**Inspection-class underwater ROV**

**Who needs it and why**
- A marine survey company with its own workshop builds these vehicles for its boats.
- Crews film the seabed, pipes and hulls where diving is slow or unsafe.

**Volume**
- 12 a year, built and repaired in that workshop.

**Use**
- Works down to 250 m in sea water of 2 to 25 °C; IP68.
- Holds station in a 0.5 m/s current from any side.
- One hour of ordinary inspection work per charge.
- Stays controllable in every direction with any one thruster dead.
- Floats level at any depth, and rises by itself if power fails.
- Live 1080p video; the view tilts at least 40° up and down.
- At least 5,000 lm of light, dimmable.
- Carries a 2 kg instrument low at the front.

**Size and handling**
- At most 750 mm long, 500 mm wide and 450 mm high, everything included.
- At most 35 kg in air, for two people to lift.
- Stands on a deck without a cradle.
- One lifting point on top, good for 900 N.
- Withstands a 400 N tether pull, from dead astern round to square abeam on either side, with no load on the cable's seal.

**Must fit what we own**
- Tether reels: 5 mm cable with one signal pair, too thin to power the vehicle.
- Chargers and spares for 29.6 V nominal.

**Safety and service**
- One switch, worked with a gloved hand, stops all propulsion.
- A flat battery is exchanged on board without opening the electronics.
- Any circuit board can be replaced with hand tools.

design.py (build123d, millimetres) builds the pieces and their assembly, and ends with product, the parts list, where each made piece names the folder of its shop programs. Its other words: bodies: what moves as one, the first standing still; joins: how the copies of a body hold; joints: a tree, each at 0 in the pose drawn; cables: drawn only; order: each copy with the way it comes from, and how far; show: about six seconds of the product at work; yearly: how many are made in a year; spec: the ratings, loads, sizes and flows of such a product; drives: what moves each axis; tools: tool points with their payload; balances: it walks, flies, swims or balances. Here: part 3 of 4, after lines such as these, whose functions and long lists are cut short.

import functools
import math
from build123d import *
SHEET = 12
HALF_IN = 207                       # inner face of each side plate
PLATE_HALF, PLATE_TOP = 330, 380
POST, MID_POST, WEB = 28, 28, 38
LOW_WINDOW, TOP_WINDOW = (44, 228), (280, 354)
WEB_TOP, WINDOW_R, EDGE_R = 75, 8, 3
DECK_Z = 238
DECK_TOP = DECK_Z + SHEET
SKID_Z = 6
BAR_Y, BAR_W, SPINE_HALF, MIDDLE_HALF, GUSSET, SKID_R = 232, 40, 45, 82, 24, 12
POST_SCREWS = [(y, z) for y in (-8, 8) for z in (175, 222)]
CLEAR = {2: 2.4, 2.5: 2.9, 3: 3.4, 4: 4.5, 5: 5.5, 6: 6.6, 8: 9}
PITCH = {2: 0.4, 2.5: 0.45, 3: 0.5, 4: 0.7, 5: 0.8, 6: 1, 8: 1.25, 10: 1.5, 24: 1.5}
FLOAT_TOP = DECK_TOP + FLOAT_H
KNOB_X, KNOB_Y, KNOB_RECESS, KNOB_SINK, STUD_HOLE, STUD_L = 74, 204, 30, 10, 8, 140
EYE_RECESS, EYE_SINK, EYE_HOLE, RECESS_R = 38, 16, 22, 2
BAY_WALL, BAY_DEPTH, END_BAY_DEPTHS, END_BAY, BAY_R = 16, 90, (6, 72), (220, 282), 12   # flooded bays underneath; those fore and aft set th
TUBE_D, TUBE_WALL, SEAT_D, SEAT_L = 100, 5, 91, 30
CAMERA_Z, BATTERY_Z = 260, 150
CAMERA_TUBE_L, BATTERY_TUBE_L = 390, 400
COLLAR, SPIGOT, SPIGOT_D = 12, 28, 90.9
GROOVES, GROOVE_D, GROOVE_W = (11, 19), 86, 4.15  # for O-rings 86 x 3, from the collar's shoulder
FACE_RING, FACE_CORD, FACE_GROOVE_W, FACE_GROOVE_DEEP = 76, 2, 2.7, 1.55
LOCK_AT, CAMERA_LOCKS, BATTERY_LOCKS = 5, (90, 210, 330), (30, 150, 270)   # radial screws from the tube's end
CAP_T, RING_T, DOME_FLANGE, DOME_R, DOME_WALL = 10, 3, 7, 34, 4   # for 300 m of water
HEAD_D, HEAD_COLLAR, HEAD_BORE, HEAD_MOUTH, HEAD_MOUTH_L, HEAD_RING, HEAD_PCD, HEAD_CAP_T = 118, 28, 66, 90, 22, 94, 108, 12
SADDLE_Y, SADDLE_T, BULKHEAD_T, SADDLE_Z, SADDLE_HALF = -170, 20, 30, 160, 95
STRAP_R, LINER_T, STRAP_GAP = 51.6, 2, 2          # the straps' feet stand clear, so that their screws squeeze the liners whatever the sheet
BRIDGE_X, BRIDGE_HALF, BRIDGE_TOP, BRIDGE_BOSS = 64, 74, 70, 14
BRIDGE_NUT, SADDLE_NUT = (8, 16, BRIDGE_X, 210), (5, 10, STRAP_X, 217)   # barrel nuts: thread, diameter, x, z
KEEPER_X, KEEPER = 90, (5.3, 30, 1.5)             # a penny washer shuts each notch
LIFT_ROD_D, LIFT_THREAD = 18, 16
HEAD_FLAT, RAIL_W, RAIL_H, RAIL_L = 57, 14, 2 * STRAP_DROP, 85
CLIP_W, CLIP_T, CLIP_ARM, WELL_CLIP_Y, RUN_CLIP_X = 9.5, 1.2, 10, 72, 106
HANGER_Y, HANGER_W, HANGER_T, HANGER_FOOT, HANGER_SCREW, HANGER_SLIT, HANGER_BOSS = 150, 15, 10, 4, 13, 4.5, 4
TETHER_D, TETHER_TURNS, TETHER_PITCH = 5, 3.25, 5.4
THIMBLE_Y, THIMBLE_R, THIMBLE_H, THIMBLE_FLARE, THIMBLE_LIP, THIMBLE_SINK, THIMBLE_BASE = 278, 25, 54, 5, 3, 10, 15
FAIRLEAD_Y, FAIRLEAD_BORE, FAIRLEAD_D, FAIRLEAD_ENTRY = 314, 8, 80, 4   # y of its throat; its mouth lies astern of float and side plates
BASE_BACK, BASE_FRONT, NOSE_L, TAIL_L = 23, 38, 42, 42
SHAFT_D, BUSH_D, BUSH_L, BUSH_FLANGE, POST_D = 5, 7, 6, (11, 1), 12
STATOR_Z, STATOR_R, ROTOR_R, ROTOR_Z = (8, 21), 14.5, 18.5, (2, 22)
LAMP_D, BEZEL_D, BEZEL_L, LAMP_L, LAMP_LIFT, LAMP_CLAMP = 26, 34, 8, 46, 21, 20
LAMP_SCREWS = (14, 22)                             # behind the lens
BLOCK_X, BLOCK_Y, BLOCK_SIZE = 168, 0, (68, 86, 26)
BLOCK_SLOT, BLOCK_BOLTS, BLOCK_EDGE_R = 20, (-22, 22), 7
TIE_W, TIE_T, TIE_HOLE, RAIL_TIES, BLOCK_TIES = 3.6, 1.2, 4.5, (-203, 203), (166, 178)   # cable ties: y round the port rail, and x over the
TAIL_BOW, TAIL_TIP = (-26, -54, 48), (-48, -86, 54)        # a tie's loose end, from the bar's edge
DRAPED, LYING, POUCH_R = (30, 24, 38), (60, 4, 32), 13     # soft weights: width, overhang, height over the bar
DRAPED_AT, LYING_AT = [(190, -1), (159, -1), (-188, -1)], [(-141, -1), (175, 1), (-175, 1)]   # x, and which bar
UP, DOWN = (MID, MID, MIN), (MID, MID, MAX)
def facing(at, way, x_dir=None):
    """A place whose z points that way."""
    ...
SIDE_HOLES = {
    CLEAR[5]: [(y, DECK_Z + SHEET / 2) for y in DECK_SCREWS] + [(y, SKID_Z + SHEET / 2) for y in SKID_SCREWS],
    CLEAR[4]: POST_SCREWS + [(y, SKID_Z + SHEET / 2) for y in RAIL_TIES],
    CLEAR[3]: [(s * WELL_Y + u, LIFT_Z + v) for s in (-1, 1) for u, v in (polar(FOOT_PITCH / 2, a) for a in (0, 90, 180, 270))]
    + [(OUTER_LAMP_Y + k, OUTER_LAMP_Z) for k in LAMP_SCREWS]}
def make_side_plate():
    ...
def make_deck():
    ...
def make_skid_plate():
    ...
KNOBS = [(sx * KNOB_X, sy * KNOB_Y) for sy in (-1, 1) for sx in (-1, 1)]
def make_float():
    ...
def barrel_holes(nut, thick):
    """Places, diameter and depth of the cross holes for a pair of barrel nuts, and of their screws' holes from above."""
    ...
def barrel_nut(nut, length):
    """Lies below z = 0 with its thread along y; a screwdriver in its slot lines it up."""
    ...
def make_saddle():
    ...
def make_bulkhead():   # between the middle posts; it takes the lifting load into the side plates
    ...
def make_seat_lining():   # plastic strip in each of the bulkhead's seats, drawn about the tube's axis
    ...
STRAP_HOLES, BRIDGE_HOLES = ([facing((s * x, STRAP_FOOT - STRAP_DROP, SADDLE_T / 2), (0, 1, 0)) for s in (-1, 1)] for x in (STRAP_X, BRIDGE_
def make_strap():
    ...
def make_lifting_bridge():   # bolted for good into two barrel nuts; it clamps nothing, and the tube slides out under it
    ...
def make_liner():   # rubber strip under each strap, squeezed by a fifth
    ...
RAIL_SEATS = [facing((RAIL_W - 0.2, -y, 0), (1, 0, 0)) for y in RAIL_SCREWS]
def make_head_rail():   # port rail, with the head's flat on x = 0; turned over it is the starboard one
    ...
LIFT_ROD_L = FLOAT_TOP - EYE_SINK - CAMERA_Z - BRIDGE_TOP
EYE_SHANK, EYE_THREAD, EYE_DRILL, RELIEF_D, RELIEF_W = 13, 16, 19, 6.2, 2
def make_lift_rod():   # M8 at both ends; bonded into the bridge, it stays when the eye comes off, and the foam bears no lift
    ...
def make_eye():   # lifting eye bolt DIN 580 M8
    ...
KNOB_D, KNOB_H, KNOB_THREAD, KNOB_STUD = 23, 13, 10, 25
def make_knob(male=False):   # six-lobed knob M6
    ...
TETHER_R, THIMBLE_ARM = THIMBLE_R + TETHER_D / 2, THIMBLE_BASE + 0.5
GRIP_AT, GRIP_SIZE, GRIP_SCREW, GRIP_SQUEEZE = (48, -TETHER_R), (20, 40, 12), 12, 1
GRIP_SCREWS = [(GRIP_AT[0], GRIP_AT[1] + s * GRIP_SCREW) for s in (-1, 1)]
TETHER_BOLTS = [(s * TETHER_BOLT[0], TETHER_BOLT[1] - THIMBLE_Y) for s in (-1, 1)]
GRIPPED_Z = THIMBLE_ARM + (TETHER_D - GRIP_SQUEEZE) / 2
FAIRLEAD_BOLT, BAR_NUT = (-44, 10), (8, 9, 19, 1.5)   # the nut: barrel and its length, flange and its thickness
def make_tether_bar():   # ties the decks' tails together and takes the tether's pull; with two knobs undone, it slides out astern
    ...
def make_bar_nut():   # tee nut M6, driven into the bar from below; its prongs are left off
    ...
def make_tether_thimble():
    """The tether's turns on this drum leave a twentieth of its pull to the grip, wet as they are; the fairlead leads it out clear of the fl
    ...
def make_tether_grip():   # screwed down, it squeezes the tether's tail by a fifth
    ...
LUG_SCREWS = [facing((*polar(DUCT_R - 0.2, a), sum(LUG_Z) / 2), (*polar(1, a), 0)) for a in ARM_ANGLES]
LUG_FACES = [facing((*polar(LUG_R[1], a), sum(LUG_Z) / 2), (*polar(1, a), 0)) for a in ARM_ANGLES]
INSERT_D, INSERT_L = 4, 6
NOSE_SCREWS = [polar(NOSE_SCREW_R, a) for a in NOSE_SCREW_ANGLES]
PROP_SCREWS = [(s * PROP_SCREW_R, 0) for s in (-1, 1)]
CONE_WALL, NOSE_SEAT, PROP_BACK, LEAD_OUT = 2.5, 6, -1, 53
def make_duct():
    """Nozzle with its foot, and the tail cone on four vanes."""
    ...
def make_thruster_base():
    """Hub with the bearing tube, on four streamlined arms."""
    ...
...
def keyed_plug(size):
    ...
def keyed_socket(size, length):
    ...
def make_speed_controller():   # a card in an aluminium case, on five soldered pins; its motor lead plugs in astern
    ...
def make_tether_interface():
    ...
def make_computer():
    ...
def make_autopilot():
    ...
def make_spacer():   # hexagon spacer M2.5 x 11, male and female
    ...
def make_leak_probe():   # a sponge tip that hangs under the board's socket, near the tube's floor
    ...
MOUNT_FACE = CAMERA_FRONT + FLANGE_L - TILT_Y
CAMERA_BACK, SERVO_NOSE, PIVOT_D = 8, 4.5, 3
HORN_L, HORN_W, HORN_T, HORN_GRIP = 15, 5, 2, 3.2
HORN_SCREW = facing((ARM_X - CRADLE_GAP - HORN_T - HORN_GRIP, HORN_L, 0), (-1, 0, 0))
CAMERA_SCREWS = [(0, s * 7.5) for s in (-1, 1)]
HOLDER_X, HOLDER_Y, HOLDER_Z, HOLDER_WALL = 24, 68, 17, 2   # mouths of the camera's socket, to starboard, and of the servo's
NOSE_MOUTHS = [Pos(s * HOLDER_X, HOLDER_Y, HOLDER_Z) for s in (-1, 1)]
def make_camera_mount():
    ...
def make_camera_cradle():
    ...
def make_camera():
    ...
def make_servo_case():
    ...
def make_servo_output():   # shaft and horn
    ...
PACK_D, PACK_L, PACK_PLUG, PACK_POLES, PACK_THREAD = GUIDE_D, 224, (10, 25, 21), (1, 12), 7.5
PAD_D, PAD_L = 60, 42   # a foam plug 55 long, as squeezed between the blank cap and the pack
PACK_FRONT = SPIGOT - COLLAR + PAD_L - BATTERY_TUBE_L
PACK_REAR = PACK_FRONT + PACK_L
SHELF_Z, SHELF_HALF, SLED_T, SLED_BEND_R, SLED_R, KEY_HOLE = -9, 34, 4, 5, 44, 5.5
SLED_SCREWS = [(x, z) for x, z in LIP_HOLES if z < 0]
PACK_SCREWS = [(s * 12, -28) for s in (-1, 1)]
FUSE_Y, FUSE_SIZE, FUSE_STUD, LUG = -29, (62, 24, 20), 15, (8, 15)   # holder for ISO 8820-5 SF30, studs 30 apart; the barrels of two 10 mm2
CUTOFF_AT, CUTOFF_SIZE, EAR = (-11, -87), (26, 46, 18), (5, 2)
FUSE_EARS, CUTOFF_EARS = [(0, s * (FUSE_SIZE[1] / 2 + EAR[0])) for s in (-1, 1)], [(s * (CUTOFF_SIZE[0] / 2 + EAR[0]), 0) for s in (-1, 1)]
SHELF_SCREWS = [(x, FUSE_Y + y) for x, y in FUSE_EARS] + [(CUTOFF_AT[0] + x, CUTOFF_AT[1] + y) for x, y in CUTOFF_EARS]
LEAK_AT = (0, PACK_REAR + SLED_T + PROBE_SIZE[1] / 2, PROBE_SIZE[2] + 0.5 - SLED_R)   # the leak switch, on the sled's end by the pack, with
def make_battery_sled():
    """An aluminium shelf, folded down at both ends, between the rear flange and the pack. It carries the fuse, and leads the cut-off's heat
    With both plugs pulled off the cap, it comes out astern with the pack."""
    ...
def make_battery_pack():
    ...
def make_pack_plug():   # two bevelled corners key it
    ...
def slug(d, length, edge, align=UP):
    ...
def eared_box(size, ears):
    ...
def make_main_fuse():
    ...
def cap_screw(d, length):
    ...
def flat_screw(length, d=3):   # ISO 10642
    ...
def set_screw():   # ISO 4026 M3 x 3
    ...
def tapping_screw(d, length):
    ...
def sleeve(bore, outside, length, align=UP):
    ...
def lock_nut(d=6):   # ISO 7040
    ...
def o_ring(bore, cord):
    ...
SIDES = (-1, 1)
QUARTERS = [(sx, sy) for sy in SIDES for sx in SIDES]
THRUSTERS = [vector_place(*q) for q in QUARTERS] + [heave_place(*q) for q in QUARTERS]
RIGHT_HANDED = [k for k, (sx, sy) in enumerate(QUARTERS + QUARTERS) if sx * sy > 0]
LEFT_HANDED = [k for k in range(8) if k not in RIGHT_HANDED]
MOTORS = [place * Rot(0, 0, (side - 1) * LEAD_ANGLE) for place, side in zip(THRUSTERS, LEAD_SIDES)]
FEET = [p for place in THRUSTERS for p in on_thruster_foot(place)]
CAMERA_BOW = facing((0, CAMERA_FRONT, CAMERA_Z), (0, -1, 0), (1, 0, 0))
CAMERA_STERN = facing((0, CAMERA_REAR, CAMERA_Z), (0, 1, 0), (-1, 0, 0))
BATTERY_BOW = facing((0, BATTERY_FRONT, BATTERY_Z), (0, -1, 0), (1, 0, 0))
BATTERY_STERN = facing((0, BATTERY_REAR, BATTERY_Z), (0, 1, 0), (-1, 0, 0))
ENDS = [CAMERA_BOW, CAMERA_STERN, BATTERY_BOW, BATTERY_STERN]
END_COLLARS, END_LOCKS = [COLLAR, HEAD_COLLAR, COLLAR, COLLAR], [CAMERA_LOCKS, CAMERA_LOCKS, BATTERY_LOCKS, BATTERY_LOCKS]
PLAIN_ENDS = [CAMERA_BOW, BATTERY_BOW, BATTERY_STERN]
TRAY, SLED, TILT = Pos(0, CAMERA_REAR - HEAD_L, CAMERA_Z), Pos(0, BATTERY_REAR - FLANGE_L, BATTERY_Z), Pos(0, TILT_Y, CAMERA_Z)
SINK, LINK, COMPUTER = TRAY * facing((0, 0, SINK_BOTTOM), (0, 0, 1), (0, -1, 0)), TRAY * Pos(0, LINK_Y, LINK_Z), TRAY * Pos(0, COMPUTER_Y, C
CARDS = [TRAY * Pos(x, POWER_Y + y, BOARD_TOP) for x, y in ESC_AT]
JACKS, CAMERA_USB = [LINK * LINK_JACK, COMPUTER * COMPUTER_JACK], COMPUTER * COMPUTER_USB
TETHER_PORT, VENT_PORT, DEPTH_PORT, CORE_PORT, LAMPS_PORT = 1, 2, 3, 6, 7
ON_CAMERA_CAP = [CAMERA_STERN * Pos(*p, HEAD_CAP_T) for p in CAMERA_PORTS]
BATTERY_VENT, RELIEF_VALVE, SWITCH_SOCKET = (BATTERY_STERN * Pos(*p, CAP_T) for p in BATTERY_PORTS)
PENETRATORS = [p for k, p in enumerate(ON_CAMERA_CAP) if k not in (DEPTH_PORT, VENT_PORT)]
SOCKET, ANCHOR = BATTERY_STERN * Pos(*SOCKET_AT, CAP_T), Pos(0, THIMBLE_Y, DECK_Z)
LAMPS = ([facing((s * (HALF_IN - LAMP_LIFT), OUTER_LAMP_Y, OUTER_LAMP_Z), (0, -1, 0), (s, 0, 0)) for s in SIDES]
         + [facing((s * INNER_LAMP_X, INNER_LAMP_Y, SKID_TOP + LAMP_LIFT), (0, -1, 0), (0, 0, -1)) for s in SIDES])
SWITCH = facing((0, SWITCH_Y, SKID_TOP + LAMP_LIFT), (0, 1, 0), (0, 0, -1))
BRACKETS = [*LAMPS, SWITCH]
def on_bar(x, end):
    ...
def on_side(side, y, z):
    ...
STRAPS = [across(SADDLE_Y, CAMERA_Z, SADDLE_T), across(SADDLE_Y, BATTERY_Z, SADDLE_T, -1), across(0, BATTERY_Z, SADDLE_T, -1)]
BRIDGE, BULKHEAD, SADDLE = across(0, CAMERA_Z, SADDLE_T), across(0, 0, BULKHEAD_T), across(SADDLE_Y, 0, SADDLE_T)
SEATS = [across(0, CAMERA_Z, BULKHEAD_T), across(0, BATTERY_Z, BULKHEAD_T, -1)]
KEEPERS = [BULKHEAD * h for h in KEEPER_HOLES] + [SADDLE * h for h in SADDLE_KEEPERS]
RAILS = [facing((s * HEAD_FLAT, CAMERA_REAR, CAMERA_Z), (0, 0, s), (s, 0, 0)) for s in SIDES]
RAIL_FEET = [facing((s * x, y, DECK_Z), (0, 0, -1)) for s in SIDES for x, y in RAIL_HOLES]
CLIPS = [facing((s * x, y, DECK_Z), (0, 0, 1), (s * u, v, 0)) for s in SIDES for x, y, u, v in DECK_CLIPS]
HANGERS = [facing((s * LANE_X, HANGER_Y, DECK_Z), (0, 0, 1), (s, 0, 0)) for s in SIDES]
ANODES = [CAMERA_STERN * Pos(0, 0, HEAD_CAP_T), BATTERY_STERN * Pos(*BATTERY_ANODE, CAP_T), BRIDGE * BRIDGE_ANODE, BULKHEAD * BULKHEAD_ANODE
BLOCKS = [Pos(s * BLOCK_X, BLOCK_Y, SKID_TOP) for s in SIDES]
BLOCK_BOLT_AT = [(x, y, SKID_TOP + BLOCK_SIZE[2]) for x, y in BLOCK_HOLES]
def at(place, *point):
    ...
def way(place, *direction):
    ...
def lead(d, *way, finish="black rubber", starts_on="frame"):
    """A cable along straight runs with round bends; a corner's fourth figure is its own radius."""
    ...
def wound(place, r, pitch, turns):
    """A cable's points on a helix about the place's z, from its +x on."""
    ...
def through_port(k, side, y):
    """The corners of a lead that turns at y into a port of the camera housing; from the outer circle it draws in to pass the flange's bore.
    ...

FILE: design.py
def nose_leads(hat):
    """The tails of camera and servo end in two sockets on the mount. The leads from their plugs lie in loops, so that the dome's flange comes out far enough to pull them.
    The camera's runs astern over the autopilot to a USB port of the computer."""
    camera, servo, spare = TILT * NOSE_MOUTHS[0], TILT * NOSE_MOUTHS[1], 120
    servo_x = ARM_X + ARM_T_MOUNT + 6
    usb = lambda out, up=0: at(CAMERA_USB, 0, up, USB_A[2] - USB_IN + USB_GRIP[2] + out)
    return [
        lead(2, at(TILT, 0, CAMERA_BACK, 0), at(TILT, 0, 18, 0), at(TILT, -4, 30, -12), at(TILT, -12, 44, -8), at(camera, 0, -NOSE_SOCKET_L - 9, 0), at(camera, 0, -NOSE_SOCKET_L, 0), starts_on="camera"),
        lead(2, at(camera, 0, NOSE_PLUG[2], 0), at(TILT, -HOLDER_X, spare, HOLDER_Z), at(TILT, -6, spare, 26), at(TILT, -6, 60, 26), at(TILT, -19, 60, 33), at(TILT, -19, spare, 33), usb(9, 20), usb(9), usb(0)),
        lead(3, at(TILT, servo_x, SERVO_BODY[1] - SERVO_NOSE, 0), at(TILT, servo_x, 40, 0), at(servo, 0, -NOSE_SOCKET_L - 8, 0), at(servo, 0, -NOSE_SOCKET_L, 0)),
        lead(3, at(servo, 0, NOSE_PLUG[2], 0), at(TILT, HOLDER_X, spare, HOLDER_Z), at(TILT, 5, spare, 30), at(TILT, 5, 42, 30), at(TILT, 14, 42, hat), at(TRAY, 14, COMPUTER_Y - 32, hat))]


def tie_tail():
    """The uncut end of the tie round the lying weight on the front bar."""
    bar = on_bar(*LYING_AT[0])
    return lead(TIE_T + 0.3, at(bar, 0, POUCH_R - BAR_W, LYING[2] + TIE_T), (*at(bar, *TAIL_BOW), 150), at(bar, *TAIL_TIP), finish="black plastic")

def tether_leads():
    """The tether lies slack from its gland to the grip, goes round the thimble and, taut over the fairlead, away to starboard. A dark cord, hitched to the port aft post, is wound round it."""
    gripped, loop_x, loop_y, end, wrap_turns, wrap_pitch = at(ANCHOR, 0, -TETHER_R, GRIPPED_Z), 110, END_BAY[0] + 8, Vector(-672, FAIRLEAD_Y + TETHER_R, 252), 9, 48
    gland, terminal = through_port(TETHER_PORT, -1, loop_y), at(LINK, LINK_TERMINAL[0], LINK_SIZE[1] / 2, PCB_T + 5)
    tether = lead(TETHER_D, terminal, *gland[::-1], (loop_x, loop_y, gland[0][2]), (loop_x, *gripped[1:]), gripped, finish="#d8c83c rubber")
    tether["through"] += wound(facing((0, THIMBLE_Y, gripped[2]), (0, 0, -1), (0, -1, 0)), TETHER_R, -TETHER_PITCH, TETHER_TURNS)[1:]
    free = tether["through"][-1][1]
    corner = Vector(free[0] - (FAIRLEAD_BORE - TETHER_D) / 2, end.Y, free[2])
    tether["through"] += lead(TETHER_D, free, (*corner, TETHER_R), tuple(end))["through"][1:]

    d, along = 3, (end - corner).normalized()
    wrap = wound(facing(end - along * wrap_turns * wrap_pitch, along, along.cross(Vector(0, -1, 0))), (TETHER_D + d) / 2, wrap_pitch, wrap_turns)
    inside, outside, fore, aft, knot_z = HALF_IN - d / 2, HALF_IN + SHEET + d / 2, PLATE_HALF - POST - d / 2, PLATE_HALF + d / 2, 324
    hitch = wound(facing((outside + d, aft - 6, knot_z), (0, -1, 0), (0, 0, 1)), d, d + 0.5, 2)
    turns = [(x, y, knot_z + 0.9 * k, EDGE_R + d / 2) for k, (x, y) in enumerate(([(outside, fore), (inside, fore), (inside, aft), (outside, aft)] * 2)[:7])]
    cord = lead(d, (outside, fore + 6, knot_z), *turns, (0, end.Y + 6, 300, 200), (-90, end.Y + 6, 288, 200), wrap[0][1])
    cord["through"] = hitch + cord["through"][:-1] + wrap
    return [tether, cord]


if __name__ == "__main__":
    side_plate, deck, strap, liner, knob, duct, base, nose = make_side_plate(), make_deck(), make_strap(), make_liner(), make_knob(), make_duct(), make_thruster_base(), make_nose_cone()
    right, left, stator, rotor, bush, collar = make_right_propeller(), make_left_propeller(), make_stator(), make_rotor(), make_bush(), make_collar()
    lamp, lens, bracket, weight, seal_flange, penetrator, vent = make_lamp(), make_lamp_lens(), make_lamp_bracket(), make_block_weight(), make_seal_flange(), make_penetrator(), make_vent_plug()
    card, spacer, draped, lying, draped_tie, lying_tie = make_speed_controller(), make_spacer(), pouch(*DRAPED), pouch(*LYING), pouch_tie(*DRAPED), pouch_tie(*LYING)
    m = {size: cap_screw(*size) for size in ((2, 5), (2, 6), (2.5, 5), (3, 6), (3, 8), (3, 10), (3, 16), (3, 20), (3, 25), (3, 40), (4, 10), (4, 12), (4, 30),
                                             (5, 20), (5, 30), (5, 40), (5, 45), (5, 60), (5, 80), (6, 40), (6, 70), (8, 90))}
    tapping = {size: tapping_screw(*size) for size in ((2.2, 6.5), (2.9, 9.5), (2.9, 13), (2.9, 16), (2.9, 19))}
    flat_8, flat_10, grub, nut, stud, insert, washer = flat_screw(8), flat_screw(10), set_screw(), lock_nut(), slug(6, STUD_L, 0.6, DOWN), sleeve(3, INSERT_D, INSERT_L, DOWN), sleeve(6.4, 12, 1.6)
    bar_knob, anode, patch_plug, small_washer, keeper, link_spacer = make_knob(male=True), make_anode(), make_patch_plug(), sleeve(5.3, 10, 1), sleeve(*KEEPER), sleeve(3.2, 6, LINK_LIFT)
    rail_foot = SKID_Z + (SHEET + TIE_T) / 2
    block_tie, rail_tie = cable_tie(BLOCK_SIZE[1], SHEET + BLOCK_SIZE[2], BLOCK_EDGE_R), cable_tie(SHEET, LOW_WINDOW[0] - rail_foot, EDGE_R)
    standoff, bore_ring, face_ring, seat_lining = sleeve(2.5, STANDOFF_D, STANDOFF_L), o_ring(GROOVE_D, 3), o_ring(FACE_RING, FACE_CORD), make_seat_lining()
    bridge_nut, saddle_nut, bar_nut, rail, rail_screw, rail_nut = barrel_nut(BRIDGE_NUT, BULKHEAD_T), barrel_nut(SADDLE_NUT, SADDLE_T), make_bar_nut(), make_head_rail(), flat_screw(20, 4), lock_nut(5)
    clip, hanger, pad, motor_plug, nose_plug, nose_socket = make_lead_clip(), make_lead_hanger(), make_thermal_pad(), keyed_plug(MOTOR_PLUG), keyed_plug(NOSE_PLUG), keyed_socket(NOSE_PLUG, NOSE_SOCKET_L)
    assembly = Compound(children=[
        Pos(0, 0, SKID_Z) * make_skid_plate(),  # Skid plate-1
        *[facing((s * (HALF_IN + SHEET / 2) - SHEET / 2, 0, 0), (1, 0, 0), (0, 1, 0)) * side_plate for s in SIDES],  # Side plate
        *[p * deck for p in (Pos(0, 0, DECK_TOP) * Rot(0, 180, 0), Pos(0, 0, DECK_Z))],  # Deck
        BULKHEAD * make_bulkhead(),  # Bulkhead-1
        *[p * seat_lining for p in SEATS],  # Seat lining
        *[BULKHEAD * p * bridge_nut for p in barrel_holes(BRIDGE_NUT, BULKHEAD_T)[0][0]],  # Bridge nut
        SADDLE * make_saddle(),  # Saddle-1
        *[SADDLE * p * saddle_nut for p in barrel_holes(SADDLE_NUT, SADDLE_T)[0][0]],  # Saddle nut
        *[p * keeper for p in KEEPERS],  # Keeper washer
        *[p * Pos(0, 0, KEEPER[2]) * m[5, 20] for p in KEEPERS],  # Keeper screw
        *[on_side(s, y, z) * m[5, 30] for s in SIDES for y, z in SIDE_HOLES[CLEAR[5]]],  # Frame screw
        *[on_side(s, y, z) * m[4, 30] for s in SIDES for y, z in POST_SCREWS],  # Post screw
        *[p * strap for p in STRAPS],  # Strap
        BRIDGE * make_lifting_bridge(),  # Lifting bridge-1
        *[p * liner for p in STRAPS],  # Liner
        *[STRAPS[0] * h * m[5, 80] for h in STRAP_HOLES],  # Upper strap screw
        *[p * h * m[5, 60] for p in STRAPS[1:] for h in STRAP_HOLES],  # Lower strap screw
        *[BRIDGE * h * m[8, 90] for h in BRIDGE_HOLES],  # Bridge screw
        *[p * rail for p in RAILS],  # Head rail
        *[p * h * rail_screw for p in RAILS for h in RAIL_SEATS],  # Rail screw
        *[p * facing((0, 0, -SHEET - RAIL_H), (0, 0, -1)) * m[5, 45] for p in RAIL_FEET],  # Rail bolt
        *[p * small_washer for p in RAIL_FEET],  # Rail washer
        *[p * Pos(0, 0, 1) * rail_nut for p in RAIL_FEET],  # Rail nut
        *[p * clip for p in CLIPS],  # Lead clip
        *[p * facing((CLIP_ARM, 0, -2 * CLIP_T), (0, 0, -1)) * m[4, 12] for p in CLIPS],  # Clip screw
        *[p * hanger for p in HANGERS],  # Lead hanger
        *[p * facing((0, s * HANGER_SCREW, -HANGER_FOOT), (0, 0, -1)) * m[4, 12] for p in HANGERS for s in SIDES],  # Hanger screw
        *[p * HANGER_PINCH * tapping[2.9, 19] for p in HANGERS],  # Pinch screw
        Pos(0, 0, CAMERA_Z + BRIDGE_TOP) * make_lift_rod(),  # Lift rod-1
        Pos(0, 0, FLOAT_TOP - EYE_SINK) * make_eye(),  # Lifting eye-1
        Pos(0, 0, DECK_TOP) * make_float(),  # Float-1
        *[Pos(x, y, FLOAT_TOP - 2) * stud for x, y in KNOBS],  # Float stud
        *[facing((x, y, DECK_Z), (0, 0, -1)) * nut for x, y in KNOBS],  # Stud nut
        *[Pos(x, y, FLOAT_TOP - KNOB_SINK) * knob for x, y in KNOBS],  # Knob
        ANCHOR * Pos(0, 0, -SHEET) * make_tether_bar(),  # Tether bar-1
        *[ANCHOR * Pos(x, y, -SHEET) * bar_nut for x, y in TETHER_BOLTS],  # Bar nut
        *[ANCHOR * Pos(x, y, SHEET) * bar_knob for x, y in TETHER_BOLTS],  # Bar knob
        ANCHOR * make_tether_thimble(),  # Tether thimble-1
        *[ANCHOR * Pos(0, 0, z) * washer for z in (THIMBLE_H - THIMBLE_SINK, -SHEET - 1.6)],  # Thimble washer
        ANCHOR * Pos(0, 0, THIMBLE_H - THIMBLE_SINK + 1.6) * m[6, 70],  # Thimble bolt-1
        ANCHOR * facing((0, 0, -SHEET - 1.6), (0, 0, -1)) * nut,  # Thimble nut-1
        *[ANCHOR * Pos(*FAIRLEAD_BOLT, z) * washer for z in (THIMBLE_BASE, -SHEET - 1.6)],  # Fairlead washer
        ANCHOR * Pos(*FAIRLEAD_BOLT, THIMBLE_BASE + 1.6) * m[6, 40],  # Fairlead bolt-1
        ANCHOR * facing((*FAIRLEAD_BOLT, -SHEET - 1.6), (0, 0, -1)) * nut,  # Fairlead nut-1
        ANCHOR * Pos(*GRIP_AT, THIMBLE_ARM) * make_tether_grip(),  # Tether grip-1
        *[ANCHOR * Pos(x, y, THIMBLE_ARM + GRIP_SIZE[2]) * small_washer for x, y in GRIP_SCREWS],  # Tether washer
        *[ANCHOR * Pos(x, y, THIMBLE_ARM + GRIP_SIZE[2] + 1) * m[5, 40] for x, y in GRIP_SCREWS],  # Tether screw

        *[p * duct for p in THRUSTERS],  # Duct
        *[p * insert for p in FEET],  # Foot insert
        *[p * Pos(0, 0, SHEET) * m[3, 16] for p in FEET],  # Foot screw
        *[p * base for p in MOTORS],  # Thruster base
        *[p * h * insert for p in THRUSTERS for h in LUG_FACES],  # Arm insert
        *[p * h * flat_10 for p in THRUSTERS for h in LUG_SCREWS],  # Duct screw
        *[p * h * bush for p in MOTORS for h in (Pos(0, 0, BASE_FRONT), facing((0, 0, STATOR_Z[0] - 1), (0, 0, -1)))],  # Bush
        *[p * stator for p in MOTORS],  # Stator
        *[p * rotor for p in THRUSTERS],  # Rotor
        *[p * Pos(0, 0, COLLAR_Z) * collar for p in THRUSTERS],  # Collar
        *[p * facing((SHAFT_FLAT + 3, 0, COLLAR_Z + COLLAR_L / 2), (1, 0, 0)) * grub for p in THRUSTERS],  # Collar screw
        *[THRUSTERS[k] * right for k in RIGHT_HANDED],  # Right propeller
        *[THRUSTERS[k] * left for k in LEFT_HANDED],  # Left propeller
        *[p * facing((x, y, PROP_BACK), (0, 0, -1)) * m[3, 6] for p in THRUSTERS for x, y in PROP_SCREWS],  # Propeller screw
        *[p * nose for p in MOTORS],  # Nose cone
        *[p * Pos(x, y, BASE_FRONT + NOSE_SEAT) * tapping[2.9, 13] for p in MOTORS for x, y in NOSE_SCREWS],  # Nose screw

        CAMERA_STERN * Pos(0, 0, -HEAD_COLLAR - CAMERA_TUBE_L) * make_camera_tube(),  # Camera tube-1
        BATTERY_STERN * Pos(0, 0, -COLLAR - BATTERY_TUBE_L) * make_battery_tube(),  # Battery tube-1
        CAMERA_BOW * make_dome_flange(),  # Dome flange-1
        CAMERA_STERN * make_head_flange(),  # Head flange-1
        *[p * seal_flange for p in (BATTERY_BOW, BATTERY_STERN)],  # Seal flange
        *[p * Pos(0, 0, -shoulder - z) * bore_ring for p, shoulder in zip(ENDS, END_COLLARS) for z in GROOVES],  # Bore O-ring
        *[p * Pos(0, 0, -FACE_GROOVE_DEEP / 2) * face_ring for p in PLAIN_ENDS],  # Face O-ring
        CAMERA_STERN * Pos(0, 0, -FACE_GROOVE_DEEP / 2) * o_ring(HEAD_RING, FACE_CORD),  # Head O-ring-1
        *[p * h * flat_8 for p, shoulder, angles in zip(ENDS, END_COLLARS, END_LOCKS) for h in locks(TUBE_D / 2 - 0.2, -shoulder - LOCK_AT, angles)],  # Lock screw
        CAMERA_BOW * make_dome(),  # Dome-1
        CAMERA_BOW * Pos(0, 0, DOME_FLANGE) * make_dome_ring(),  # Dome ring-1
        CAMERA_STERN * make_penetrator_cap(),  # Penetrator cap-1
        BATTERY_BOW * make_blank_cap(),  # Blank cap-1
        BATTERY_STERN * make_battery_cap(),  # Battery cap-1
        *[p * Pos(x, y, DOME_FLANGE + RING_T if p is CAMERA_BOW else CAP_T) * m[3, 16] for p in PLAIN_ENDS for x, y in CAP_HOLES],  # Cap screw
        *[CAMERA_STERN * Pos(x, y, HEAD_CAP_T) * m[3, 20] for x, y in HEAD_HOLES],  # Head screw
        *[p * penetrator for p in PENETRATORS],  # Penetrator
        *[p * vent for p in (ON_CAMERA_CAP[VENT_PORT], BATTERY_VENT)],  # Vent plug
        ON_CAMERA_CAP[DEPTH_PORT] * make_depth_sensor(),  # Depth sensor-1
        RELIEF_VALVE * make_relief_valve(),  # Relief valve-1
        SOCKET * make_power_socket(),  # Power socket-1
        SOCKET * make_power_plug(),  # Power plug-1
        SWITCH_SOCKET * make_switch_socket(),  # Switch socket-1
        SWITCH_SOCKET * make_switch_plug(),  # Switch plug-1
        *[p * anode for p in ANODES],  # Anode
        *[p * Pos(0, 0, ANODE[1]) * m[3, 25] for p in ANODES],  # Anode screw

        SINK * make_heat_sink(),  # Heat sink-1
        *[CAMERA_STERN * Pos(x, y, -HEAD_MOUTH_L) * m[3, 40] for x, y in SINK_BOLTS],  # Sink screw
        TRAY * Pos(0, 0, TRAY_TOP - TRAY_T) * make_tray(),  # Tray-1
        *[TRAY * facing((x, y, TRAY_TOP - TRAY_T), (0, 0, -1)) * m[3, 8] for x, y in TRAY_SCREWS],  # Tray screw
        TRAY * make_tray_ring(),  # Tray ring-1
        *[TRAY * Pos(x, y, TRAY_TOP) * tapping[2.9, 9.5] for x, y in RING_SCREWS],  # Ring screw
        *[TRAY * Pos(x, y, TRAY_TOP - TRAY_T) * standoff for x, y in COMPUTER_STANDOFFS],  # Computer standoff
        TRAY * Pos(0, 0, BOARD_Z - BED_T) * make_board_bed(),  # Board bed-1
        TRAY * Pos(0, POWER_Y, BOARD_Z) * make_power_board(),  # Power board-1
        *[TRAY * Pos(x, y, BOARD_TOP) * m[3, 10] for x, y in BOARD_SCREWS],  # Board screw
        TRAY * BOARD_MOUTH * keyed_socket(BOARD_PLUG, BOARD_SOCKET_L),  # Board socket-1
        TRAY * BOARD_MOUTH * keyed_plug(BOARD_PLUG),  # Board plug-1
        *[p * card for p in CARDS],  # Speed controller
        *[p * MOTOR_MOUTH * motor_plug for p in CARDS],  # Motor plug
        *[TRAY * Pos(0, POWER_Y + y, SINK_TOP - THERMAL_PAD[2]) * pad for y in ESC_ROWS],  # Thermal pad
        TRAY * Pos(0, 0, SINK_TOP) * make_sink_lid(),  # Sink lid-1
        *[TRAY * Pos(x, y, LID_TOP) * m[3, 10] for x, y in LID_SCREWS],  # Lid screw
        *[TRAY * Pos(x, y, LID_TOP) * link_spacer for x, y in LINK_SCREWS],  # Interface spacer
        LINK * make_tether_interface(),  # Tether interface-1
        *[TRAY * Pos(x, y, LINK_Z + PCB_T) * m[3, 8] for x, y in LINK_SCREWS],  # Interface screw
        COMPUTER * make_computer(),  # Computer-1
        *[p * patch_plug for p in JACKS],  # Patch plug
        CAMERA_USB * make_usb_plug(),  # USB plug-1
        *[TRAY * Pos(x, y, COMPUTER_Z + PCB_T) * spacer for x, y in COMPUTER_STANDOFFS],  # Spacer
        TRAY * Pos(0, COMPUTER_Y, AUTOPILOT_Z) * make_autopilot(),  # Autopilot-1
        *[TRAY * Pos(x, y, AUTOPILOT_Z + PCB_T) * m[2.5, 5] for x, y in COMPUTER_STANDOFFS],  # Autopilot screw
        TRAY * PROBE * make_leak_probe(),  # Leak probe-1

        TILT * make_camera_mount(),  # Camera mount-1
        *[TILT * facing((x, MOUNT_FACE + MOUNT_T, z), (0, 1, 0)) * m[3, 10] for x, z in LIP_HOLES],  # Mount screw
        *[TILT * p * nose_socket for p in NOSE_MOUTHS],  # Nose socket
        *[TILT * p * nose_plug for p in NOSE_MOUTHS],  # Nose plug
        TILT * make_camera_cradle(),  # Camera cradle-1
        TILT * make_camera(),  # Camera-1
        *[TILT * facing((x, CAMERA_BACK + CRADLE_T, z), (0, 1, 0)) * m[2, 6] for x, z in CAMERA_SCREWS],  # Camera screw
        TILT * make_servo_case(),  # Servo case-1
        TILT * make_servo_output(),  # Servo output-1
        TILT * HORN_SCREW * m[2, 5],  # Horn screw-1
        *[TILT * facing((ARM_X + ARM_T_MOUNT + 1, y, 0), (1, 0, 0)) * tapping[2.2, 6.5] for y in SERVO_SCREWS],  # Servo screw
        TILT * facing((CRADLE_T + 0.2 - ARM_X, 0, 0), (-1, 0, 0)) * slug(PIVOT_D, 10, 0.3),  # Pivot pin-1

        SLED * make_battery_sled(),  # Battery sled-1
        *[SLED * facing((x, -SLED_T, z), (0, -1, 0)) * m[3, 10] for x, z in SLED_SCREWS],  # Sled screw
        SLED * make_battery_pack(),  # Battery pack-1
        SLED * Pos(FUSE_STUD, PACK_REAR, 0) * make_pack_plug(),  # Pack plug-1
        *[SLED * facing((x, PACK_REAR + SLED_T, z), (0, 1, 0)) * m[4, 10] for x, z in PACK_SCREWS],  # Pack screw
        SLED * facing((0, PACK_FRONT, 0), (0, -1, 0)) * slug(PAD_D, PAD_L, 2),  # Battery pad-1
        SLED * Pos(0, FUSE_Y, SHELF_Z) * make_main_fuse(),  # Main fuse-1
        SLED * Pos(*CUTOFF_AT, SHELF_Z) * eared_box(CUTOFF_SIZE, CUTOFF_EARS),  # Cut off-1
        SLED * Pos(*LEAK_AT) * make_leak_probe(),  # Leak switch-1
        *[SLED * Pos(x, y, SHELF_Z + EAR[1]) * m[3, 6] for x, y in SHELF_SCREWS],  # Shelf screw

        *[p * lamp for p in LAMPS],  # Lamp
        *[p * lens for p in LAMPS],  # Lamp lens
        SWITCH * make_power_switch(),  # Power switch-1
        *[p * bracket for p in BRACKETS],  # Lamp bracket
        *[p * facing((-CLAMP_EAR, CLAMP_SCREW, -BEZEL_L - LAMP_CLAMP / 2), (-1, 0, 0)) * tapping[2.9, 16] for p in BRACKETS],  # Clamp screw
        *[p * facing((LAMP_LIFT + SHEET, 0, -k), (1, 0, 0)) * tapping[2.9, 19] for p in BRACKETS for k in LAMP_SCREWS],  # Lamp screw
        *[p * weight for p in BLOCKS],  # Block weight
        *[Pos(p) * washer for p in BLOCK_BOLT_AT],  # Block washer
        *[Pos(p) * Pos(0, 0, 1.6) * m[6, 40] for p in BLOCK_BOLT_AT],  # Block screw
        *[Pos(s * BLOCK_TIES[0], BLOCK_Y, SKID_Z) * block_tie for s in SIDES],  # White tie
        *[Pos(s * BLOCK_TIES[1], BLOCK_Y, SKID_Z) * block_tie for s in SIDES],  # Black tie
        *[Pos(HALF_IN + SHEET / 2, y, rail_foot) * Rot(0, 0, 90) * rail_tie for y in RAIL_TIES],  # Rail tie
        *[on_bar(*p) * draped for p in DRAPED_AT],  # Draped weight
        *[on_bar(*p) * draped_tie for p in DRAPED_AT],  # Long tie
        *[on_bar(*p) * lying for p in LYING_AT],  # Lying weight
        *[on_bar(*p) * lying_tie for p in LYING_AT],  # Short tie
    ])


# ---------------------------------------------------------------- product

def copies(name, count, first=0):
    return [f"{name}-{k + 1}" for k in range(first, first + count)]


def of(name, each, k):
    """The copies of a piece that belong to the k-th thruster, lamp or tube end."""
    return copies(name, each, each * k)


def put(names, direction, travel, **more):
    return {"put": names if isinstance(names, list) else [names], "from": list(direction), "travel": travel, **more}


def propeller_of(k):
    return f"Right propeller-{RIGHT_HANDED.index(k) + 1}" if k in RIGHT_HANDED else f"Left propeller-{LEFT_HANDED.index(k) + 1}"

def thruster_steps(k):
    place, n = THRUSTERS[k], k + 1
    ahead, astern, foot = way(place, 0, 0, 1), way(place, 0, 0, -1), way(place, 1, 0, 0)
    return [
        {"group": f"duct {n}", "steps": [{"put": [f"Duct-{n}"]}, put(of("Foot insert", 4, k), foot, 10)]},
        {"group": f"thruster {n}", "steps": [
            {"put": [f"Thruster base-{n}"]}, *[put(name, way(place * hole, 0, 0, 1), 8) for name, hole in zip(of("Arm insert", 4, k), LUG_FACES)],
            put(f"Bush-{2 * n - 1}", ahead, 10), put(f"Bush-{2 * n}", astern, 10), put([f"Stator-{n}", f"Rotor-{n}"], astern, 50),
            put(f"Collar-{n}", ahead, 12), put(f"Collar screw-{n}", foot, 6), put(propeller_of(k), astern, 30), put(of("Propeller screw", 2, k), astern, 10),
            put(f"Nose cone-{n}", ahead, 15), put(of("Nose screw", 2, k), ahead, 35), put(f"@duct {n}", astern, 45),
            *[put(name, way(place * hole, 0, 0, 1), 14) for name, hole in zip(of("Duct screw", 4, k), LUG_SCREWS)]]}]


def flange_steps(k, name, face_ring, inside):
    return {"group": f"end {k + 1}", "steps": [{"put": [name]}, put(of("Bore O-ring", 2, k), way(ENDS[k], 0, 0, -1), 25), put(face_ring, way(ENDS[k], 0, 0, 1), 5), *inside]}


def closing_steps(k, travel):
    return [put(f"@end {k + 1}", way(ENDS[k], 0, 0, 1), travel), *[put(name, way(ENDS[k] * hole, 0, 0, 1), 12) for name, hole in zip(of("Lock screw", 3, k), locks(1, 0, END_LOCKS[k]))]]


def anode_steps(k):
    return [put(f"Anode-{k + 1}", way(ANODES[k], 0, 0, 1), 35), put(f"Anode screw-{k + 1}", way(ANODES[k], 0, 0, 1), 30)]


PORT, STARBOARD, AFT, FORE, ABOVE, BELOW = (1, 0, 0), (-1, 0, 0), (0, 1, 0), (0, -1, 0), (0, 0, 1), (0, 0, -1)
# On the bench the leads go through the cap's penetrators and take their plugs, and the camera housing is closed and tested. The leads then slide in from astern
# between the decks, with thrusters and lamps hanging under them, and are laid into their notches, clips and hangers. The order leaves the leads out
# To reach the boards: float off, dome flange out by a hand's width, pull its two plugs, slacken the strap, and slide the tube forward off the head, which stays
# on its rails. With the sink's lid off, the motors and the battery unplug and the power board lifts out; the cap and its glands stay shut.
ORDER = [
    *[step for k in range(8) for step in thruster_steps(k)],
    {"group": "camera", "steps": [{"put": ["Camera cradle-1"]}, put("Camera-1", FORE, 20), put(copies("Camera screw", 2), AFT, 10)]},
    {"group": "tilt", "steps": [{"put": ["Camera mount-1"]}, put("@camera", FORE, 40), put(["Servo case-1", "Servo output-1"], PORT, 20), put(copies("Servo screw", 2), PORT, 10),
                                put("Pivot pin-1", STARBOARD, 12), put("Horn screw-1", STARBOARD, 40), *[put([f"Nose socket-{k}", f"Nose plug-{k}"], AFT, 15) for k in (1, 2)]]},
    flange_steps(0, "Dome flange-1", "Face O-ring-1", [put("@tilt", AFT, 70), put(copies("Mount screw", 4), AFT, 14), put("Dome-1", FORE, 30), put("Dome ring-1", FORE, 40), put(of("Cap screw", 6, 0), FORE, 20)]),
    {"group": "power", "steps": [{"put": ["Power board-1"]}, *[put([f"Speed controller-{k + 1}", f"Motor plug-{k + 1}"], ABOVE, 25) for k in range(8)],
                                 put(["Board socket-1", "Board plug-1"], BELOW, 10), put("Leak probe-1", BELOW, 10)]},
    {"group": "lid", "steps": [{"put": ["Sink lid-1"]}, put(copies("Thermal pad", 2), BELOW, 10),
                               put(copies("Interface spacer", 4), ABOVE, 10), put("Tether interface-1", ABOVE, 20), put(copies("Interface screw", 4), ABOVE, 25)]},
    {"group": "cap", "steps": [{"put": ["Penetrator cap-1"]}, put("Depth sensor-1", AFT, 15), put(copies("Penetrator", 12), AFT, 25), put("Vent plug-1", AFT, 35), *anode_steps(0)]},
    {"group": "tray", "steps": [{"put": ["Tray-1"]}, put(copies("Computer standoff", 4), BELOW, 12)]},
    flange_steps(1, "Head flange-1", "Head O-ring-1", [
        put("Heat sink-1", FORE, 20), put(copies("Sink screw", 4), AFT, 65), put("@tray", BELOW, 20), put(copies("Tray screw", 4), BELOW, 12), put("Tray ring-1", FORE, 20), put(copies("Ring screw", 2), ABOVE, 14),
        put("Board bed-1", ABOVE, 30), put("@power", ABOVE, 70), put(copies("Board screw", 4), ABOVE, 35), put("Computer-1", ABOVE, 30), put(copies("Spacer", 4), ABOVE, 20),
        put("Autopilot-1", ABOVE, 20), put(copies("Autopilot screw", 4), ABOVE, 15), put("@lid", ABOVE, 20), put(copies("Lid screw", 4), ABOVE, 30), put("Patch plug-1", FORE, 20), put("Patch plug-2", AFT, 20),
        put("USB plug-1", AFT, 11), put("@cap", AFT, 10), put(copies("Head screw", 6), AFT, 50)]),
    {"group": "camera housing", "steps": [{"put": ["Camera tube-1"]}, *closing_steps(1, 360), *closing_steps(0, 70),
                                          *[step for k, side in enumerate((STARBOARD, PORT)) for step in (put(f"Head rail-{k + 1}", side, 10), put(of("Rail screw", 2, k), side, 25))]]},
    flange_steps(2, "Seal flange-1", "Face O-ring-2", [put("Blank cap-1", FORE, 10), put(of("Cap screw", 6, 1), FORE, 20), put("Battery pad-1", AFT, 45)]),
    flange_steps(3, "Seal flange-2", "Face O-ring-3", [
        put("Battery sled-1", FORE, 10), put(copies("Sled screw", 2), FORE, 14), put("Leak switch-1", BELOW, 30), put(["Main fuse-1", "Cut off-1"], ABOVE, 75), put(copies("Shelf screw", 4), ABOVE, 30),
        put(["Battery pack-1", "Pack plug-1"], FORE, 40), put(copies("Pack screw", 2), AFT, 14), put("Battery cap-1", AFT, 10), put(of("Cap screw", 6, 2), AFT, 20),
        put(["Vent plug-2", "Relief valve-1"], AFT, 45), put(["Switch socket-1", "Switch plug-1"], AFT, 45), put(["Power socket-1", "Power plug-1"], AFT, 55), *anode_steps(1)]),
    {"group": "battery housing", "steps": [{"put": ["Battery tube-1"]}, *closing_steps(3, 350), *closing_steps(2, 60)]},
    {"group": "saddle", "steps": [{"put": ["Saddle-1"]}, put(copies("Saddle nut", 2), FORE, 25)]},
    *[{"group": f"bracket {k + 1}", "steps": [{"put": [f"Lamp bracket-{k + 1}"]}, put(held, way(BRACKETS[k], 0, 0, 1), 50), put(f"Clamp screw-{k + 1}", way(BRACKETS[k], -1, 0, 0), 20)]}
      for k, held in enumerate([[f"Lamp-{n}", f"Lamp lens-{n}"] for n in range(1, 5)] + ["Power switch-1"])],
    {"group": "anchor", "steps": [
        {"put": ["Tether bar-1"]}, put(copies("Bar nut", 2), BELOW, 12), put("Tether thimble-1", ABOVE, 30),
        *[step for name in ("Thimble", "Fairlead") for step in (put(f"{name} washer-1", ABOVE, 60), put(f"{name} bolt-1", ABOVE, 100), put(f"{name} washer-2", BELOW, 15), put(f"{name} nut-1", BELOW, 15))],
        put("Tether grip-1", ABOVE, 45), put(copies("Tether washer", 2), ABOVE, 30), put(copies("Tether screw", 2), ABOVE, 70)]},
    {"group": "skid", "steps": [{"put": ["Skid plate-1"]}, put(copies("Block weight", 2), ABOVE, 30), put(copies("Block washer", 4), ABOVE, 10), put(copies("Block screw", 4), ABOVE, 45)]},

    {"put": ["Bulkhead-1"]}, put(copies("Bridge nut", 2), FORE, 35), *anode_steps(3), put("Seat lining-1", ABOVE, 20), put("Seat lining-2", BELOW, 20),
    put("Side plate-1", STARBOARD, 20), put("Side plate-2", PORT, 20), put(copies("Post screw", 4), STARBOARD, 35), put(copies("Post screw", 4, 4), PORT, 35),
    put(copies("Deck", 2), ABOVE, 150), put(copies("Frame screw", 7), STARBOARD, 35), put(copies("Frame screw", 7, 14), PORT, 35),
    put("@saddle", BELOW, 20), put("@camera housing", ABOVE, 190), put(copies("Rail bolt", 4), ABOVE, 50), put(copies("Rail washer", 4), BELOW, 15), put(copies("Rail nut", 4), BELOW, 15),
    put("Liner-1", ABOVE, 80), put(["Strap-1", "Lifting bridge-1"], ABOVE, 130), put(copies("Upper strap screw", 2), ABOVE, 85), put(copies("Bridge screw", 2), ABOVE, 95), put("Lift rod-1", ABOVE, 20), *anode_steps(2),
    *[step for k, (sx, sy) in enumerate(QUARTERS) for step in (put(f"@thruster {k + 5}", BELOW, 350), put(of("Foot screw", 4, k + 4), (sx, 0, 0), 20))],
    *[step for k, (sx, sy) in enumerate(QUARTERS) for step in (put(f"@thruster {k + 1}", (0, sy, 0), 130), put(of("Foot screw", 4, k), ABOVE, 20))],
    put(copies("Keeper washer", 2), BELOW, 10), put(copies("Keeper screw", 2), BELOW, 25),
    *[step for k, side in ((3, STARBOARD), (4, PORT)) for step in (put(f"Keeper washer-{k}", side, 10), put(f"Keeper screw-{k}", side, 25))],
    put(copies("Lead clip", 8) + copies("Lead hanger", 2), BELOW, 15), put(copies("Clip screw", 8) + copies("Hanger screw", 4), BELOW, 15), put("Pinch screw-1", STARBOARD, 22), put("Pinch screw-2", PORT, 22),
    put("@battery housing", BELOW, 200), put(["Liner-2", "Liner-3"], BELOW, 80), put(["Strap-2", "Strap-3"], BELOW, 160), put(copies("Lower strap screw", 4), BELOW, 65),
    put("@anchor", AFT, 110), put(copies("Bar knob", 2), ABOVE, 30),
    put("@skid", BELOW, 60), put(copies("Frame screw", 7, 7), STARBOARD, 35), put(copies("Frame screw", 7, 21), PORT, 35),
    *[step for k, place in enumerate(BRACKETS) for step in (put(f"@bracket {k + 1}", way(place, 0, 0, 1), 60), put(of("Lamp screw", 2, k), way(place, 1, 0, 0), 22))],
    put(copies("Draped weight", 3) + ["Lying weight-1"], FORE, 130), put(copies("Lying weight", 2, 1), AFT, 130),
    {"put": copies("Long tie", 3) + copies("Short tie", 3) + copies("White tie", 2) + copies("Black tie", 2) + copies("Rail tie", 2), "in_place": "tied"},
    put(copies("Float stud", 4), ABOVE, 25), put(copies("Stud nut", 4), BELOW, 12), put("Float-1", ABOVE, 135), put(copies("Knob", 4), ABOVE, 15), put("Lifting eye-1", ABOVE, 20)]

BLACK, ANODISED, PRINTED, STEEL = "#141414 plastic", "#17181a anodised", "#1c1c1e plastic", "stainless steel 316"


def made(folder, material, finish, **more):
    return {"folder": folder, "material": material, "finish": finish, **more}


def unit(name, material, finish, grams, **more):
    return {"bought": name, "material": material, "finish": finish, "grams": grams, **more}


def standard(name):   # A4 stainless
    return {"bought": name, "material": STEEL, "finish": "stainless steel"}


def thread(d, start, end, male=False):
    return {"male": male, "d": d, "pitch": PITCH[d], "from": list(start), "to": list(end)}


ALLOY, PORT_THREAD = "aluminium 6061-T6", [thread(10, (0, 0, 0), (0, 0, -CAP_T), True)]
MOTOR = "flooded brushless outrunner motor 3713, 29.6 V 12 A 350 W, potted, with 3 x 1.5 mm2 lead"
SERVO = "metal-gear micro servo 23.5 x 8 x 17, 5 V, 0.25 N m"
LAMP = "subsea LED lamp 1500 lm, 10 to 48 V 15 W, dimmable, 500 m"
CONNECTOR = "keyed two-pole subsea power connector 120 A, bulkhead M24 x 1.5 with O-ring, and its plug"
PACK = "lithium-ion battery pack 8S4P, 29.6 V 20 Ah 120 A, potted in an aluminium can, with protection board, thermistor and keyed two-pole plug"
SWITCH_CONNECTOR = "keyed two-pole subsea connector 5 A, bulkhead M10 x 1.5 with O-ring, and its plug"
BOARD_CONNECTOR = "keyed two-pole power connector 120 A, right-angle board socket and its plug for 10 mm2"
NOSE_CONNECTOR = "keyed four-pole wire-to-wire connector 3 A, socket and plug"
CONTROLLER = "reversible brushless speed controller 30 A, 9 to 40 V, with current limit, in an aluminium case, with keyed three-pole motor plug"
PIECES = {
    "Skid plate": made("skid_plate", "HDPE", BLACK), "Side plate": made("side_plate", "HDPE", BLACK), "Deck": made("deck", "HDPE", BLACK),
    "Bulkhead": made("bulkhead", ALLOY, ANODISED), "Saddle": made("saddle", "HDPE", BLACK), "Strap": made("strap", "HDPE", BLACK), "Tether bar": made("tether_bar", "HDPE", BLACK),
    "Lifting bridge": made("lifting_bridge", ALLOY, ANODISED), "Head rail": made("head_rail", ALLOY, ANODISED),
    "Lift rod": made("lift_rod", STEEL, "stainless steel", threads=[thread(8, (0, 0, -RELIEF_W), (0, 0, -LIFT_THREAD), True), thread(8, (0, 0, LIFT_ROD_L), (0, 0, LIFT_ROD_L - EYE_THREAD))]),
    "Float": made("float", "foam", "#b2dc0c paint"),
    "Tether thimble": made("tether_thimble", "PA12", PRINTED), "Lead hanger": made("lead_hanger", "PA12", PRINTED),
    "Tether grip": made("tether_grip", "PA12", PRINTED), "Duct": made("duct", "PA12", PRINTED), "Thruster base": made("thruster_base", "PA12", PRINTED),
    "Nose cone": made("nose_cone", "PA12", PRINTED), "Right propeller": made("right_propeller", "PA12", "#1c3c6e plastic"), "Left propeller": made("left_propeller", "PA12", "#1c3c6e plastic"),
    "Lamp bracket": made("lamp_bracket", "PA12", PRINTED), "Tray ring": made("tray_ring", "PA12", PRINTED), "Camera mount": made("camera_mount", "PA12", PRINTED),
    "Camera cradle": made("camera_cradle", "PA12", PRINTED), "Board bed": made("board_bed", "acetal (POM)", "white plastic"),
    "Battery sled": made("battery_sled", "aluminium 5052-H32", "aluminium"), "Sink lid": made("sink_lid", ALLOY, "aluminium"),
    "Camera tube": made("camera_tube", ALLOY, ANODISED), "Battery tube": made("battery_tube", ALLOY, ANODISED), "Seal flange": made("seal_flange", ALLOY, ANODISED),
    "Dome flange": made("dome_flange", ALLOY, ANODISED), "Head flange": made("head_flange", ALLOY, ANODISED), "Heat sink": made("heat_sink", ALLOY, "aluminium"),
    "Dome ring": made("dome_ring", ALLOY, ANODISED), "Penetrator cap": made("penetrator_cap", ALLOY, ANODISED), "Blank cap": made("blank_cap", ALLOY, ANODISED),
    "Battery cap": made("battery_cap", ALLOY, ANODISED), "Tray": made("tray", "aluminium 5052-H32", "aluminium"), "Power board": made("power_board", "FR4", "green"),

    "Stator": unit(MOTOR, "electrical steel", "#3a2a1c plastic", 48),
    "Rotor": unit(MOTOR, STEEL, "stainless steel", 66, threads=[thread(3, (x, y, ROTOR_Z[0]), (x, y, ROTOR_END)) for x, y in PROP_SCREWS]),
    "Bush": unit("flanged plastic sleeve bearing 5 x 7 x 6", "acetal (POM)", "#d8d0a0 plastic", 0.3),
    "Collar": unit("shaft collar DIN 705 A 5 mm, A4", STEEL, "stainless steel", 2.6, threads=[thread(3, (COLLAR_D / 2, 0, COLLAR_L / 2), (SHAFT_D / 2, 0, COLLAR_L / 2))]),
    "Dome": unit("polished acrylic dome port, 68 mm, with flange", "acrylic", "clear", 70),
    "Penetrator": unit("cable gland penetrator M10 x 1.5 for 5 to 6.5 mm cable, with O-ring, 950 m", ALLOY, ANODISED, 9, threads=PORT_THREAD),
    "Vent plug": unit("vent plug M10 x 1.5, with O-ring", ALLOY, ANODISED, 13, threads=PORT_THREAD),
    "Depth sensor": unit("pressure sensor 30 bar, I2C, 3.3 V, M10 x 1.5, with O-ring", ALLOY, "#a02018 paint", 10, threads=PORT_THREAD),
    "Relief valve": unit("pressure relief valve M10 x 1.5, opens at 0.7 bar, with O-ring, 950 m", ALLOY, ANODISED, 12, threads=PORT_THREAD),
    "Power switch": unit("potted subsea rotary switch 5 A 60 V, with wing knob and lead", "acetal (POM)", "#a02018 plastic", 48),
    "Power socket": unit(CONNECTOR, STEEL, "stainless steel", 100, threads=[thread(SOCKET_THREAD, (0, 0, 0), (0, 0, -CAP_T), True)]), "Power plug": unit(CONNECTOR, "acetal (POM)", BLACK, 45),
    "Switch socket": unit(SWITCH_CONNECTOR, STEEL, "stainless steel", 16, threads=PORT_THREAD), "Switch plug": unit(SWITCH_CONNECTOR, "acetal (POM)", BLACK, 7),
    "Anode": unit("zinc anode 16 x 20", "zinc", "zinc", 27),
    "Speed controller": unit(CONTROLLER, ALLOY, "#2050b0 anodised", 16), "Motor plug": unit(CONTROLLER, "PA6", "#d8b020 plastic", 2),
    "Board socket": unit(BOARD_CONNECTOR, "PA6", "#d8b020 plastic", 9), "Board plug": unit(BOARD_CONNECTOR, "PA6", "#d8b020 plastic", 12),
    "Nose socket": unit(NOSE_CONNECTOR, "PA6", "white plastic", 0.6), "Nose plug": unit(NOSE_CONNECTOR, "PA6", "white plastic", 0.7),
    "Thermal pad": unit("soft self-adhesive thermal gap pad 64 x 32 x 3, 3 W/mK", "silicone", "grey rubber", 16),
    "Tether interface": unit("two-wire Ethernet tether interface board, 9 to 40 V 2 W", "FR4", "#2050b0 plastic", 30),
    "Interface spacer": unit("round spacer 3.2 x 6 x 3", "PA6", "white plastic", 0.1),
    "Patch plug": unit("RJ45 plug of a patch lead", "PC", "clear", 1.5),
    "USB plug": unit("USB-A plug, moulded on a four-core lead", "PVC", BLACK, 4),
    **{name: unit(f"barrel nut M{nut[0]}, {nut[1]} x {length}, A4", STEEL, "stainless steel", grams, threads=[thread(nut[0], (0, nut[1] / 2, -length / 2), (0, -nut[1] / 2, -length / 2))])
       for name, nut, length, grams in (("Bridge nut", BRIDGE_NUT, BULKHEAD_T, 41), ("Saddle nut", SADDLE_NUT, SADDLE_T, 10))},
    "Bar nut": unit("pronged tee nut M6 x 9, A4", STEEL, "stainless steel", 5, threads=[thread(6, (0, 0, BAR_NUT[1]), (0, 0, -BAR_NUT[3]))]),
    "Lead clip": unit("nylon P-clip for 6.4 mm cable", "PA6", BLACK, 0.7),
    "Keeper washer": unit("penny washer M5 x 30 x 1.5, A4", STEEL, "stainless steel", 8),
    "Computer": unit("Raspberry Pi 4 single-board computer, 5 V 4 W", "FR4", "#1e7a3c plastic", 46),
    "Autopilot": unit("autopilot board with inertial sensor, compass and 16 PWM outputs, 5 V 0.5 W", "FR4", "#2050b0 plastic", 24),
    "Spacer": unit("hexagon spacer M2.5 x 11, male and female", "brass C360", "brass", 1.5, threads=[thread(2.5, (0, 0, 0), (0, 0, -6), True), thread(2.5, (0, 0, SPACER_L), (0, 0, SPACER_L - 7))]),
    "Leak probe": unit("self-adhesive leak probe", "PVC", "#2050b0 plastic", 2),
    "Leak switch": unit("self-adhesive leak switch, 9 to 40 V, opens its contact when wet and latches", "PVC", "#2050b0 plastic", 3),
    "Camera": unit("low-light 1080p USB camera module with M12 lens, 5 V 1 W", "ABS", "#101010 plastic", 16, threads=[thread(2, (x, CAMERA_BACK, z), (x, CAMERA_BACK - 5, z)) for x, z in CAMERA_SCREWS]),
    "Servo case": unit(SERVO, ALLOY, "aluminium", 8), "Servo output": unit(SERVO, "steel", "steel", 1, threads=[thread(2, at(HORN_SCREW, 0, 0, -HORN_GRIP), at(HORN_SCREW, 0, 0, -HORN_GRIP - HORN_T))]),
    "Battery pack": unit(PACK, ALLOY, "#2a62c8 anodised", 2900, threads=[thread(4, (x, PACK_REAR, z), (x, PACK_REAR - PACK_THREAD, z)) for x, z in PACK_SCREWS]),
    "Pack plug": unit(PACK, "PA6", "#d8b020 plastic", 12),
    "Battery pad": unit("self-adhesive EPDM sponge plug 60 x 55", "foam", "dark grey foam", 19),
    "Main fuse": unit("MIDI fuse 100 A 58 V in its holder, with two insulated 10 mm2 lugs", "PA6", "#c0281e plastic", 45),
    "Cut off": unit("solid-state battery disconnect relay 120 A 60 V, with 10 mm2 tails", ALLOY, ANODISED, 45),
    "Lamp": unit(LAMP, ALLOY, ANODISED, 70), "Lamp lens": unit(LAMP, "glass", "white", 5),
    "Lifting eye": unit("lifting eye bolt DIN 580 M8, A4", STEEL, "stainless steel", 52, threads=[thread(8, (0, 0, 0), (0, 0, -EYE_SHANK), True)]),
    "Knob": unit("lobed knob 23 mm, M6 stainless bush", "PA6-GF30", BLACK, 8, threads=[thread(6, (0, 0, 0), (0, 0, KNOB_THREAD))]),
    "Bar knob": unit("lobed knob 23 mm, stainless stud M6 x 25", "PA6-GF30", BLACK, 12, threads=[thread(6, (0, 0, 0), (0, 0, -KNOB_STUD), True)]),
    "Liner": unit("self-adhesive EPDM strip 20 x 2", "rubber EPDM", "black rubber", 8),
    "Seat lining": unit("self-adhesive hard PVC strip 30 x 0.5", "PVC", BLACK, 2.3),
    "Block weight": unit("cast stainless steel dive weight 1 kg", STEEL, "#8e9aa0 paint", 1000),
    "Draped weight": unit("soft weight 295 g, stainless steel shot in mesh", STEEL, "#202224 fabric", 295),
    "Lying weight": unit("soft weight 275 g, stainless steel shot in mesh", STEEL, "#202224 fabric", 275),
    "Long tie": {**unit("cable tie 250 x 3.6", "PA6", BLACK, 1), "flexible": True}, "Short tie": {**unit("cable tie 200 x 3.6", "PA6", BLACK, 1), "flexible": True},
    "White tie": {**unit("cable tie 300 x 3.6", "PA6", "white plastic", 1), "flexible": True}, "Black tie": {**unit("cable tie 300 x 3.6", "PA6", BLACK, 1), "flexible": True},
    "Rail tie": {**unit("cable tie 140 x 3.6", "PA6", BLACK, 0.5), "flexible": True},
    **{name: {"bought": f"ORING {size}", "material": "rubber NBR"} for name, size in (("Bore O-ring", "86x3"), ("Face O-ring", "76x2"), ("Head O-ring", "94x2"))},
    **{name: standard(size) for size, names in {
        "ISO4762 M2x5": ["Horn screw"], "ISO4762 M2x6": ["Camera screw"], "ISO4762 M2.5x5": ["Autopilot screw"], "ISO4762 M3x6": ["Propeller screw", "Shelf screw"], "ISO4762 M3x8": ["Tray screw", "Interface screw"],
        "ISO4762 M3x10": ["Mount screw", "Board screw", "Lid screw", "Sled screw"], "ISO4762 M3x16": ["Foot screw", "Cap screw"], "ISO4762 M3x20": ["Head screw"],
        "ISO4762 M3x25": ["Anode screw"], "ISO4762 M3x40": ["Sink screw"], "ISO4762 M4x10": ["Pack screw"], "ISO4762 M4x12": ["Clip screw", "Hanger screw"], "ISO4762 M4x30": ["Post screw"],
        "ISO4762 M5x20": ["Keeper screw"], "ISO4762 M5x30": ["Frame screw"], "ISO4762 M5x40": ["Tether screw"], "ISO4762 M5x45": ["Rail bolt"], "ISO4762 M5x60": ["Lower strap screw"], "ISO4762 M5x80": ["Upper strap screw"],
        "ISO4762 M6x40": ["Block screw", "Fairlead bolt"], "ISO4762 M6x70": ["Thimble bolt"], "ISO4762 M8x90": ["Bridge screw"],
        "ISO10642 M3x8": ["Lock screw"], "ISO10642 M3x10": ["Duct screw"], "ISO10642 M4x20": ["Rail screw"], "ISO4026 M3x3": ["Collar screw"],
        "TAPPING 2.2x6.5": ["Servo screw"], "TAPPING 2.9x9.5": ["Ring screw"], "TAPPING 2.9x13": ["Nose screw"], "TAPPING 2.9x16": ["Clamp screw"], "TAPPING 2.9x19": ["Lamp screw", "Pinch screw"],
        f"ROD M6x{STUD_L}": ["Float stud"], "ISO7040 M5": ["Rail nut"], "ISO7040 M6": ["Stud nut", "Thimble nut", "Fairlead nut"],
        "ISO7089 M5": ["Tether washer", "Rail washer"], "ISO7089 M6": ["Block washer", "Thimble washer", "Fairlead washer"],
        "ISO2338 3x10": ["Pivot pin"], "INSERT M3x6": ["Foot insert", "Arm insert"], "STANDOFF M2.5x8": ["Computer standoff"]}.items() for name in names}}
PIECES["Lifting bridge"]["threads"] = [thread(8, (0, BRIDGE_TOP, SADDLE_T / 2), (0, STRAP_R, SADDLE_T / 2))]

PROPELLERS = [f"{kind} {end} {side}" for kind in ("vector", "heave") for end in ("fore", "aft") for side in ("starboard", "port")]


def run(turns, tilt):
    """All propellers so many turns on, and the camera at that tilt; a positive turn pulls toward the thruster's nose."""
    return {**{name: 360 * n * (1 if k in RIGHT_HANDED else -1) for k, (name, n) in enumerate(zip(PROPELLERS, turns))}, "camera tilt": tilt}


product = {
    "name": "Inspection-class ROV",
    "yearly": 12,
    "pieces": PIECES,
    "bodies": {"frame": ["Skid plate-1"],
               **{f"propeller {k + 1}": [propeller_of(k), f"Rotor-{k + 1}", f"Collar-{k + 1}", f"Collar screw-{k + 1}", *of("Propeller screw", 2, k)] for k in range(8)},
               "camera": ["Camera cradle-1", "Camera-1", *copies("Camera screw", 2), "Servo output-1", "Horn screw-1"]},
